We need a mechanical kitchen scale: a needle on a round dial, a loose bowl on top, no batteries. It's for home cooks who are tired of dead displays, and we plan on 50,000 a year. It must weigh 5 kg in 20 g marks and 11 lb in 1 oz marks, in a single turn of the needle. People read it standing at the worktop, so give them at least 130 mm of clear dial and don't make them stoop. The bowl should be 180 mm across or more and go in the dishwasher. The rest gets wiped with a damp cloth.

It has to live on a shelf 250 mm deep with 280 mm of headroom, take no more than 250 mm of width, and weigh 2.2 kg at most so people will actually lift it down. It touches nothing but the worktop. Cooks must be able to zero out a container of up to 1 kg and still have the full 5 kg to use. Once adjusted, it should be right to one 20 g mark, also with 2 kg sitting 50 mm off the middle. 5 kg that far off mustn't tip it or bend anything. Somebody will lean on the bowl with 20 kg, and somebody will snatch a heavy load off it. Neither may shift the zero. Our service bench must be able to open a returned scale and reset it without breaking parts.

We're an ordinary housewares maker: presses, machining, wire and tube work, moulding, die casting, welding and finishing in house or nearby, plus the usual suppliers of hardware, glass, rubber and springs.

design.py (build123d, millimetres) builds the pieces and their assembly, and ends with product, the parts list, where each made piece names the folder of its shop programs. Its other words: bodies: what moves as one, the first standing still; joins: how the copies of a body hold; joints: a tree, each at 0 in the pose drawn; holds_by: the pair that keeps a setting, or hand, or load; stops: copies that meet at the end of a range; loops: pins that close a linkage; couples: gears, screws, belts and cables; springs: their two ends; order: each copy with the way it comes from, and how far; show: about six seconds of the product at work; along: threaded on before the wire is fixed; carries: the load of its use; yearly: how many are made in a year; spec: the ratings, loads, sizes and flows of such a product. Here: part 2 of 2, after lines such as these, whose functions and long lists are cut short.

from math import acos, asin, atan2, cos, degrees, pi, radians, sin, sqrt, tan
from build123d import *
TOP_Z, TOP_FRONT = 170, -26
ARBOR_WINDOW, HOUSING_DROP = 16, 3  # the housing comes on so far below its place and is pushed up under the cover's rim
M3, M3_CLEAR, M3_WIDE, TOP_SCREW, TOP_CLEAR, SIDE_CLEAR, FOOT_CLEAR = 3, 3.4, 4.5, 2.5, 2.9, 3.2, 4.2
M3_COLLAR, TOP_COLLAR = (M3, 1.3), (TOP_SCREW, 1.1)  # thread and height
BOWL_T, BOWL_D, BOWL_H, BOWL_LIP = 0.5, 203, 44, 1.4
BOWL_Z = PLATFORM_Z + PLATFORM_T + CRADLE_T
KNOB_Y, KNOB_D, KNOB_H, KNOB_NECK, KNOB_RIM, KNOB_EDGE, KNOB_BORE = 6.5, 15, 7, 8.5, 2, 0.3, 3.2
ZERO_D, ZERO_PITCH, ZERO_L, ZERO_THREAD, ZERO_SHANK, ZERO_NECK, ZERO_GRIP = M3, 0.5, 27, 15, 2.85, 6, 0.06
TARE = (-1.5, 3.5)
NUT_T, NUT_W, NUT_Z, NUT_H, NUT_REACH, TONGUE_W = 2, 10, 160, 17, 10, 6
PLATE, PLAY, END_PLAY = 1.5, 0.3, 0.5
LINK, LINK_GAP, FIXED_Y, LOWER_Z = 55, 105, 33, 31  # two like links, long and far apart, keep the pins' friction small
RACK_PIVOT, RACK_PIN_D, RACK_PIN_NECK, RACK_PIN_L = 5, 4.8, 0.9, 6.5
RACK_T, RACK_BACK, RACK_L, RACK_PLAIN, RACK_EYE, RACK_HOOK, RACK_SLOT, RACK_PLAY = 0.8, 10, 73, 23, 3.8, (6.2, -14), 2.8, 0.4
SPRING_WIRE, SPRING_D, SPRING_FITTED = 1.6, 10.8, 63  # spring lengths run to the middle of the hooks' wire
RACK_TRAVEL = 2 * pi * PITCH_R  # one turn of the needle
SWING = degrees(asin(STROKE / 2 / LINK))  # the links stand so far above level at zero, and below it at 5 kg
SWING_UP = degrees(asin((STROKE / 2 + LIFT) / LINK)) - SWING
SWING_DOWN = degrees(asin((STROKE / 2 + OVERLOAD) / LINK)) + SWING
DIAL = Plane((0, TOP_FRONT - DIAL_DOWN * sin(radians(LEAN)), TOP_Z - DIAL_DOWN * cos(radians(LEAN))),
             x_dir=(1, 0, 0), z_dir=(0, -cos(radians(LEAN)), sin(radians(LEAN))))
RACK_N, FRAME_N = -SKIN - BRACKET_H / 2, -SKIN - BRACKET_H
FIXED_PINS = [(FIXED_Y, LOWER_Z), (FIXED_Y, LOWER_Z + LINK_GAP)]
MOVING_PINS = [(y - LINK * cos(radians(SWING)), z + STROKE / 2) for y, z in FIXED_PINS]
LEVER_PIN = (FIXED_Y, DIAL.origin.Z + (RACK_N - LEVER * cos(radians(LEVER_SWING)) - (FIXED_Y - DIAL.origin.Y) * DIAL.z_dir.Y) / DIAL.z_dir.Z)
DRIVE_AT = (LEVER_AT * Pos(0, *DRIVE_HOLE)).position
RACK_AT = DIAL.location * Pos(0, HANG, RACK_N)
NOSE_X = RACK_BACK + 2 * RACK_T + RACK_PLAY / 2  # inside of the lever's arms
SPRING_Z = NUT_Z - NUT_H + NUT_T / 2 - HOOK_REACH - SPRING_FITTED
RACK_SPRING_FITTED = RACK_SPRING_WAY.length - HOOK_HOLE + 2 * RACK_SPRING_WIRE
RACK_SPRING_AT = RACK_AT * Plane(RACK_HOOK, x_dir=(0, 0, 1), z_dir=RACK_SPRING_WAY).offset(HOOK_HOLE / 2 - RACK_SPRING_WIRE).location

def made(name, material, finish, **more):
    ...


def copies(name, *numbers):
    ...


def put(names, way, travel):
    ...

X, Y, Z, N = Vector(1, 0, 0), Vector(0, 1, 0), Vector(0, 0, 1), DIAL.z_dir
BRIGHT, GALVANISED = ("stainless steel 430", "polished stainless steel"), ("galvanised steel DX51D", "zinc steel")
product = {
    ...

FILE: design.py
    "pieces": {
        **made("Bowl", "stainless steel 304", BRIGHT[1]),
        **{k: v for name in ("Base", "Housing", "Top cover", "Back", "Platform", "Cradle") for k, v in made(name, *BRIGHT).items()},
        **{k: v for name in ("Chassis", "Upright", "Lever", "Link", "Pinion bracket") for k, v in made(name, *GALVANISED).items()},
        **made("Bezel", *BRIGHT),
        **made("Yoke", "steel S355", "chrome"),
        **made("Rack pin", "cold-heading steel C10C", "nickel", threads=[{"male": True, "d": M3, "pitch": 0.5, "from": [0, 0, -PLATE], "to": [0, 0, -RACK_PIN_L]}]),
        **made("Main spring", "spring steel", "blackened steel"),
        **made("Rack spring", "stainless steel 304", "stainless steel"),
        **made("Zero knob", "brass C360", "chrome"),
        **made("Zero screw", "brass C260", "brass", threads=[{"male": True, "d": ZERO_D, "pitch": ZERO_PITCH, "from": [0, 0, ZERO_THREAD - ZERO_L], "to": [0, 0, -ZERO_L]}]),
        **made("Spring nut", *GALVANISED, threads=[{"male": False, "d": ZERO_D, "pitch": ZERO_PITCH, "from": [0, KNOB_Y, 0], "to": [0, KNOB_Y, -NUT_T - M3_COLLAR[1]]}]),
        **made("Rack", "brass C260", "brass"),
        **made("Pinion", "brass C360", "brass"),
        **made("Needle hub", "brass C260", "brass", set=True),
        **made("Needle", "aluminium 5052-H32", "#c8141e paint"),
        **made("Dial", "steel DC01", "white paint"),
        **made("Lens", "PC", "clear"),
        **made("Badge", "PVC", "#f01e32 plastic"),
        "Foot": {"bought": "rubber foot 20 x 15, screw hole M4, 9 kg", "material": "rubber", "finish": "black rubber", "grams": 4.2},
        "Foot washer": {"bought": "rubber foot 20 x 15, screw hole M4, 9 kg", "material": "zinc steel", "finish": "zinc steel", "grams": 0.6},
        "Pivot pin": {"bought": "hardened dowel pin 2 m6 x 6, steel, ISO 8734", "material": "hardened steel, 60 HRC", "finish": "ground steel", "grams": 0.15},
        "Drive pin": {"bought": "hardened dowel pin 2 m6 x 28, steel, DIN 6325", "material": "hardened steel, 60 HRC", "finish": "ground steel", "grams": 0.7},
        "Plug": {"bought": "hole plug 13 mm, flat head 16.5, panel 0.8 to 3.2", "material": "pa66", "finish": "grey plastic", "grams": 0.7},
        "Span nut": {"bought": "ISO10511 M3"},
        "Stop nut": {"bought": "ISO10511 M3"},
        "Foot screw": {"bought": "TAPPING 3.5x9.5"},
        "Back screw": {"bought": "TAPPING 2.9x6.5"},
        "Cover screw": {"bought": "ISO7045 M2.5x4"},
        "Cradle screw": {"bought": "ISO7045 M3x10"},
        **{f"{name} screw": {"bought": "ISO7045 M3x5"} for name in ("Chassis", "Bracket", "Dial", "Yoke")},
    },
    "bodies": {
        "frame": ["Base-1"],
        "lever": ["Lever-1", "Drive pin-1", "Rack pin-1", "Span nut-1"],  # the rack pin slides in its slot until the maker tightens the nut
        "lower link": ["Link-1"],
        "upper link": ["Link-2"],
        "pan": ["Upright-1", "Yoke-1", "Platform-1", "Cradle-1", "Bowl-1", *copies("Pivot pin", 1, 2, 3, 4),
                *copies("Yoke screw", 1, 2, 3, 4), *copies("Cradle screw", 1, 2)],
        "rack": ["Rack-1"],
        "needle": ["Pinion-1", "Needle hub-1", "Needle-1"],
        "knob": ["Zero knob-1", "Zero screw-1", "Stop nut-1"],
        "nut": ["Spring nut-1"],
    },
    "joins": [["Bowl-1", "Cradle-1", "rests"], ["Zero screw-1", "Zero knob-1", "press"], ["Needle hub-1", "Needle-1", "stake"],
              ["Bezel-1", "Dial-1", "snap"], ["Badge-1", "Lens-1", "glue"], ["Plug-1", "Housing-1", "snap"],
              ["Needle hub-1", "Pinion-1", "press"],  # a dry taper, driven home by light blows of a punch (50 mJ); it comes off with a pointer puller
              ["Drive pin-1", "Lever-1", "press"], *[[f"Pivot pin-{k}", "Upright-1" if k < 5 else "Chassis-1", "press"] for k in range(1, 11)]],
    "joints": [
        {"name": "weigh", "type": "hinge", "on": "frame", "moves": "upper link", "at": [0, *FIXED_PINS[1]], "axis": X, "range": [-SWING_UP, SWING_DOWN], "holds_by": "load"},
        {"name": "pan", "type": "hinge", "on": "upper link", "moves": "pan", "at": [0, *MOVING_PINS[1]], "axis": X},
        {"name": "link", "type": "hinge", "on": "frame", "moves": "lower link", "at": [0, *FIXED_PINS[0]], "axis": X},
        {"name": "lever", "type": "hinge", "on": "frame", "moves": "lever", "at": [0, *LEVER_PIN], "axis": X},
        # The rack hangs on its pin and floats in the bracket's slots, held to the pinion by its spring
        {"name": "rack", "type": "turn-slide", "on": "frame", "moves": "rack", "at": DIAL.from_local_coords((RACK_BACK, RACK_TRAVEL / 2, RACK_N)), "axis": -DIAL.y_dir, "about": X},
        {"name": "needle", "type": "hinge", "on": "frame", "moves": "needle", "at": DIAL.origin, "axis": -N},
        # The main spring holds the knob down; pulled up, it rises with the nut until the nut's ears meet the chassis
        {"name": "zero", "type": "hinge", "on": "frame", "moves": "knob", "at": [0, KNOB_Y, TOP_Z], "axis": -Z,
         "range": [360 * z / ZERO_PITCH for z in TARE], "holds_by": ["Zero knob-1", "Top cover-1"]},
        {"name": "tare", "type": "slide", "on": "frame", "moves": "nut", "at": [0, KNOB_Y, NUT_Z], "axis": Z, "range": TARE},
    ],
    "loops": [{"between": ["pan", "lower link"], "at": [0, *MOVING_PINS[0]], "axis": X},
              {"between": ["pan", "lever"], "type": "slot", "at": DRIVE_AT, "axis": X, "along": Y},
              {"between": ["lever", "rack"], "at": (RACK_AT * Pos(X=NOSE_X)).position, "axis": X}],
    "couples": [{"follows": "needle", "drive": "rack.slide", "ratio": 360 / RACK_TRAVEL, "between": ["Pinion-1", "Rack-1"]},
                {"follows": "tare", "drive": "zero", "ratio": ZERO_PITCH / 360, "between": ["Spring nut-1", "Zero screw-1"]}],
    "stops": [{"joint": "weigh", "at": SWING_DOWN, "between": ["Upright-1", "Base-1"]},
              {"joint": "weigh", "at": -SWING_UP, "between": ["Upright-1", "Chassis-1"]},
              {"joint": "tare", "at": TARE[0], "between": ["Spring nut-1", "Stop nut-1"]},
              {"joint": "tare", "at": TARE[1], "between": ["Spring nut-1", "Chassis-1"]}],
    "springs": [{"copy": "Main spring-1", "from": ["pan", [0, KNOB_Y, SPRING_Z]], "to": ["nut", [0, KNOB_Y, SPRING_Z + SPRING_FITTED]]},
                {"copy": "Rack spring-1", "from": ["rack", RACK_SPRING_AT.position], "to": ["lever", (RACK_SPRING_AT * Pos(Z=RACK_SPRING_FITTED)).position]}],

    "order": [
        {"put": ["Chassis-1"]},
        {"put": ["Spring nut-1"], "path": [[0, -2.5, 0], [60, 0, 0]]},
        put(["Top cover-1"], Z, 15), put(copies("Cover screw", 1, 2), Z, 10),
        {"group": "knob", "steps": [{"put": ["Zero knob-1"]}, put(["Zero screw-1"], Z, 30)]}, put(["@knob"], Z, 30),
        {"put": ["Stop nut-1"], "path": [[0, 0, -5.5], [50, 0, 0]]},
        {"group": "linkage", "steps": [
            {"group": "lever", "steps": [{"put": ["Lever-1"]}, put(["Drive pin-1"], -X, 30)]},
            {"put": ["Upright-1"]}, {"put": ["@lever"], "path": [[0, -5.5, 0], [0, 0, 15], [0, 90, 0]]},
            put(copies("Link", 1, 2), Y, 45), put(copies("Pivot pin", 1, 3), -X, 10), put(copies("Pivot pin", 2, 4), X, 10)]},
        put(["Main spring-1"], -Z, 130), put(["@linkage"], -Z, 160),  # both springs are threaded into their holes by their hooks
        put(copies("Pivot pin", 5, 7, 9), -X, 10), put(copies("Pivot pin", 6, 8, 10), X, 10),  # the pivots are oiled
        {"group": "gear", "steps": [{"put": ["Pinion bracket-1"]}, put(["Rack-1"], DIAL.y_dir, 40), put(["Pinion-1"], -N, 25)]},
        put(["@gear"], N, 30), put(copies("Bracket screw", 1, 2), N, 20),
        put(["Rack pin-1"], -X, 12), put(["Span nut-1"], X, 8), put(["Rack spring-1"], N, 15),
        put(["Yoke-1"], Z, 60), put(copies("Yoke screw", 1, 2), -X, 10), put(copies("Yoke screw", 3, 4), X, 10),
        {"put": ["Housing-1"], "path": [list(DIAL.y_dir * -HOUSING_DROP), [0, -190, 0]]},
        put(["Base-1"], -Z, 30), put(copies("Chassis screw", 1, 2, 3, 4), -Z, 20),
        put(copies("Foot", 1, 2, 3, 4) + copies("Foot washer", 1, 2, 3, 4), -Z, 20), put(copies("Foot screw", 1, 2, 3, 4), -Z, 25),
        put(["Back-1"], Y, 20), put(copies("Back screw", 1, 2), -X, 10), put(copies("Back screw", 3, 4), X, 10),
        put(["Platform-1"], Z, 15), put(["Cradle-1"], Z, 15), put(copies("Cradle screw", 1, 2), Z, 15),
        put(["Dial-1"], N, 15), put(copies("Dial screw", 1, 2), N, 20),
        put(["Bowl-1"], Z, 50),
        {"group": "pointer", "steps": [{"put": ["Needle-1"]}, put(["Needle hub-1"], -N, 8)]}, put(["@pointer"], N, 15),
        # Here the span is set with test weights, by a nut driver through the plug's hole
        put(["Plug-1"], X, 15), put(["Lens-1"], N, 15), put(["Bezel-1"], N, 15), put(["Badge-1"], N, 10),
    ],
    "show": [{"move": {"weigh": degrees(1 / LINK)}, "seconds": 0.6}, {"move": {"zero": 360 / ZERO_PITCH, "weigh": 0}, "seconds": 1.4},  # a dish is tared
             {"move": {"weigh": SWING}, "seconds": 1.3}, {"move": {"weigh": 2 * SWING}, "seconds": 1.3}, {"move": {"weigh": 0}, "seconds": 1.6}],
    "carries": [{"on": ["Bowl-1"], "newtons": 49}],
    "spec": {"size": [BOWL_D, 220, 248], "grams": 1830,
             "work": [{"drive": "zero", "by": "finger", "out": "tare", "travel": TARE[1] - TARE[0], "newtons": 20}],
             "loads": [{"on": "Bowl-1", "newtons": 200, "way": -Z}, {"joint": "zero", "newton_metres": 0.25},  # a hand leans on it; fingers force the knob
                       *[{"on": "Bowl-1", "newtons": 49, "way": -Z, "at": [x, y, BOWL_Z + 2]} for x, y in ((0, -50), (0, 50), (50, 0))]]},  # 5 kg off centre
}
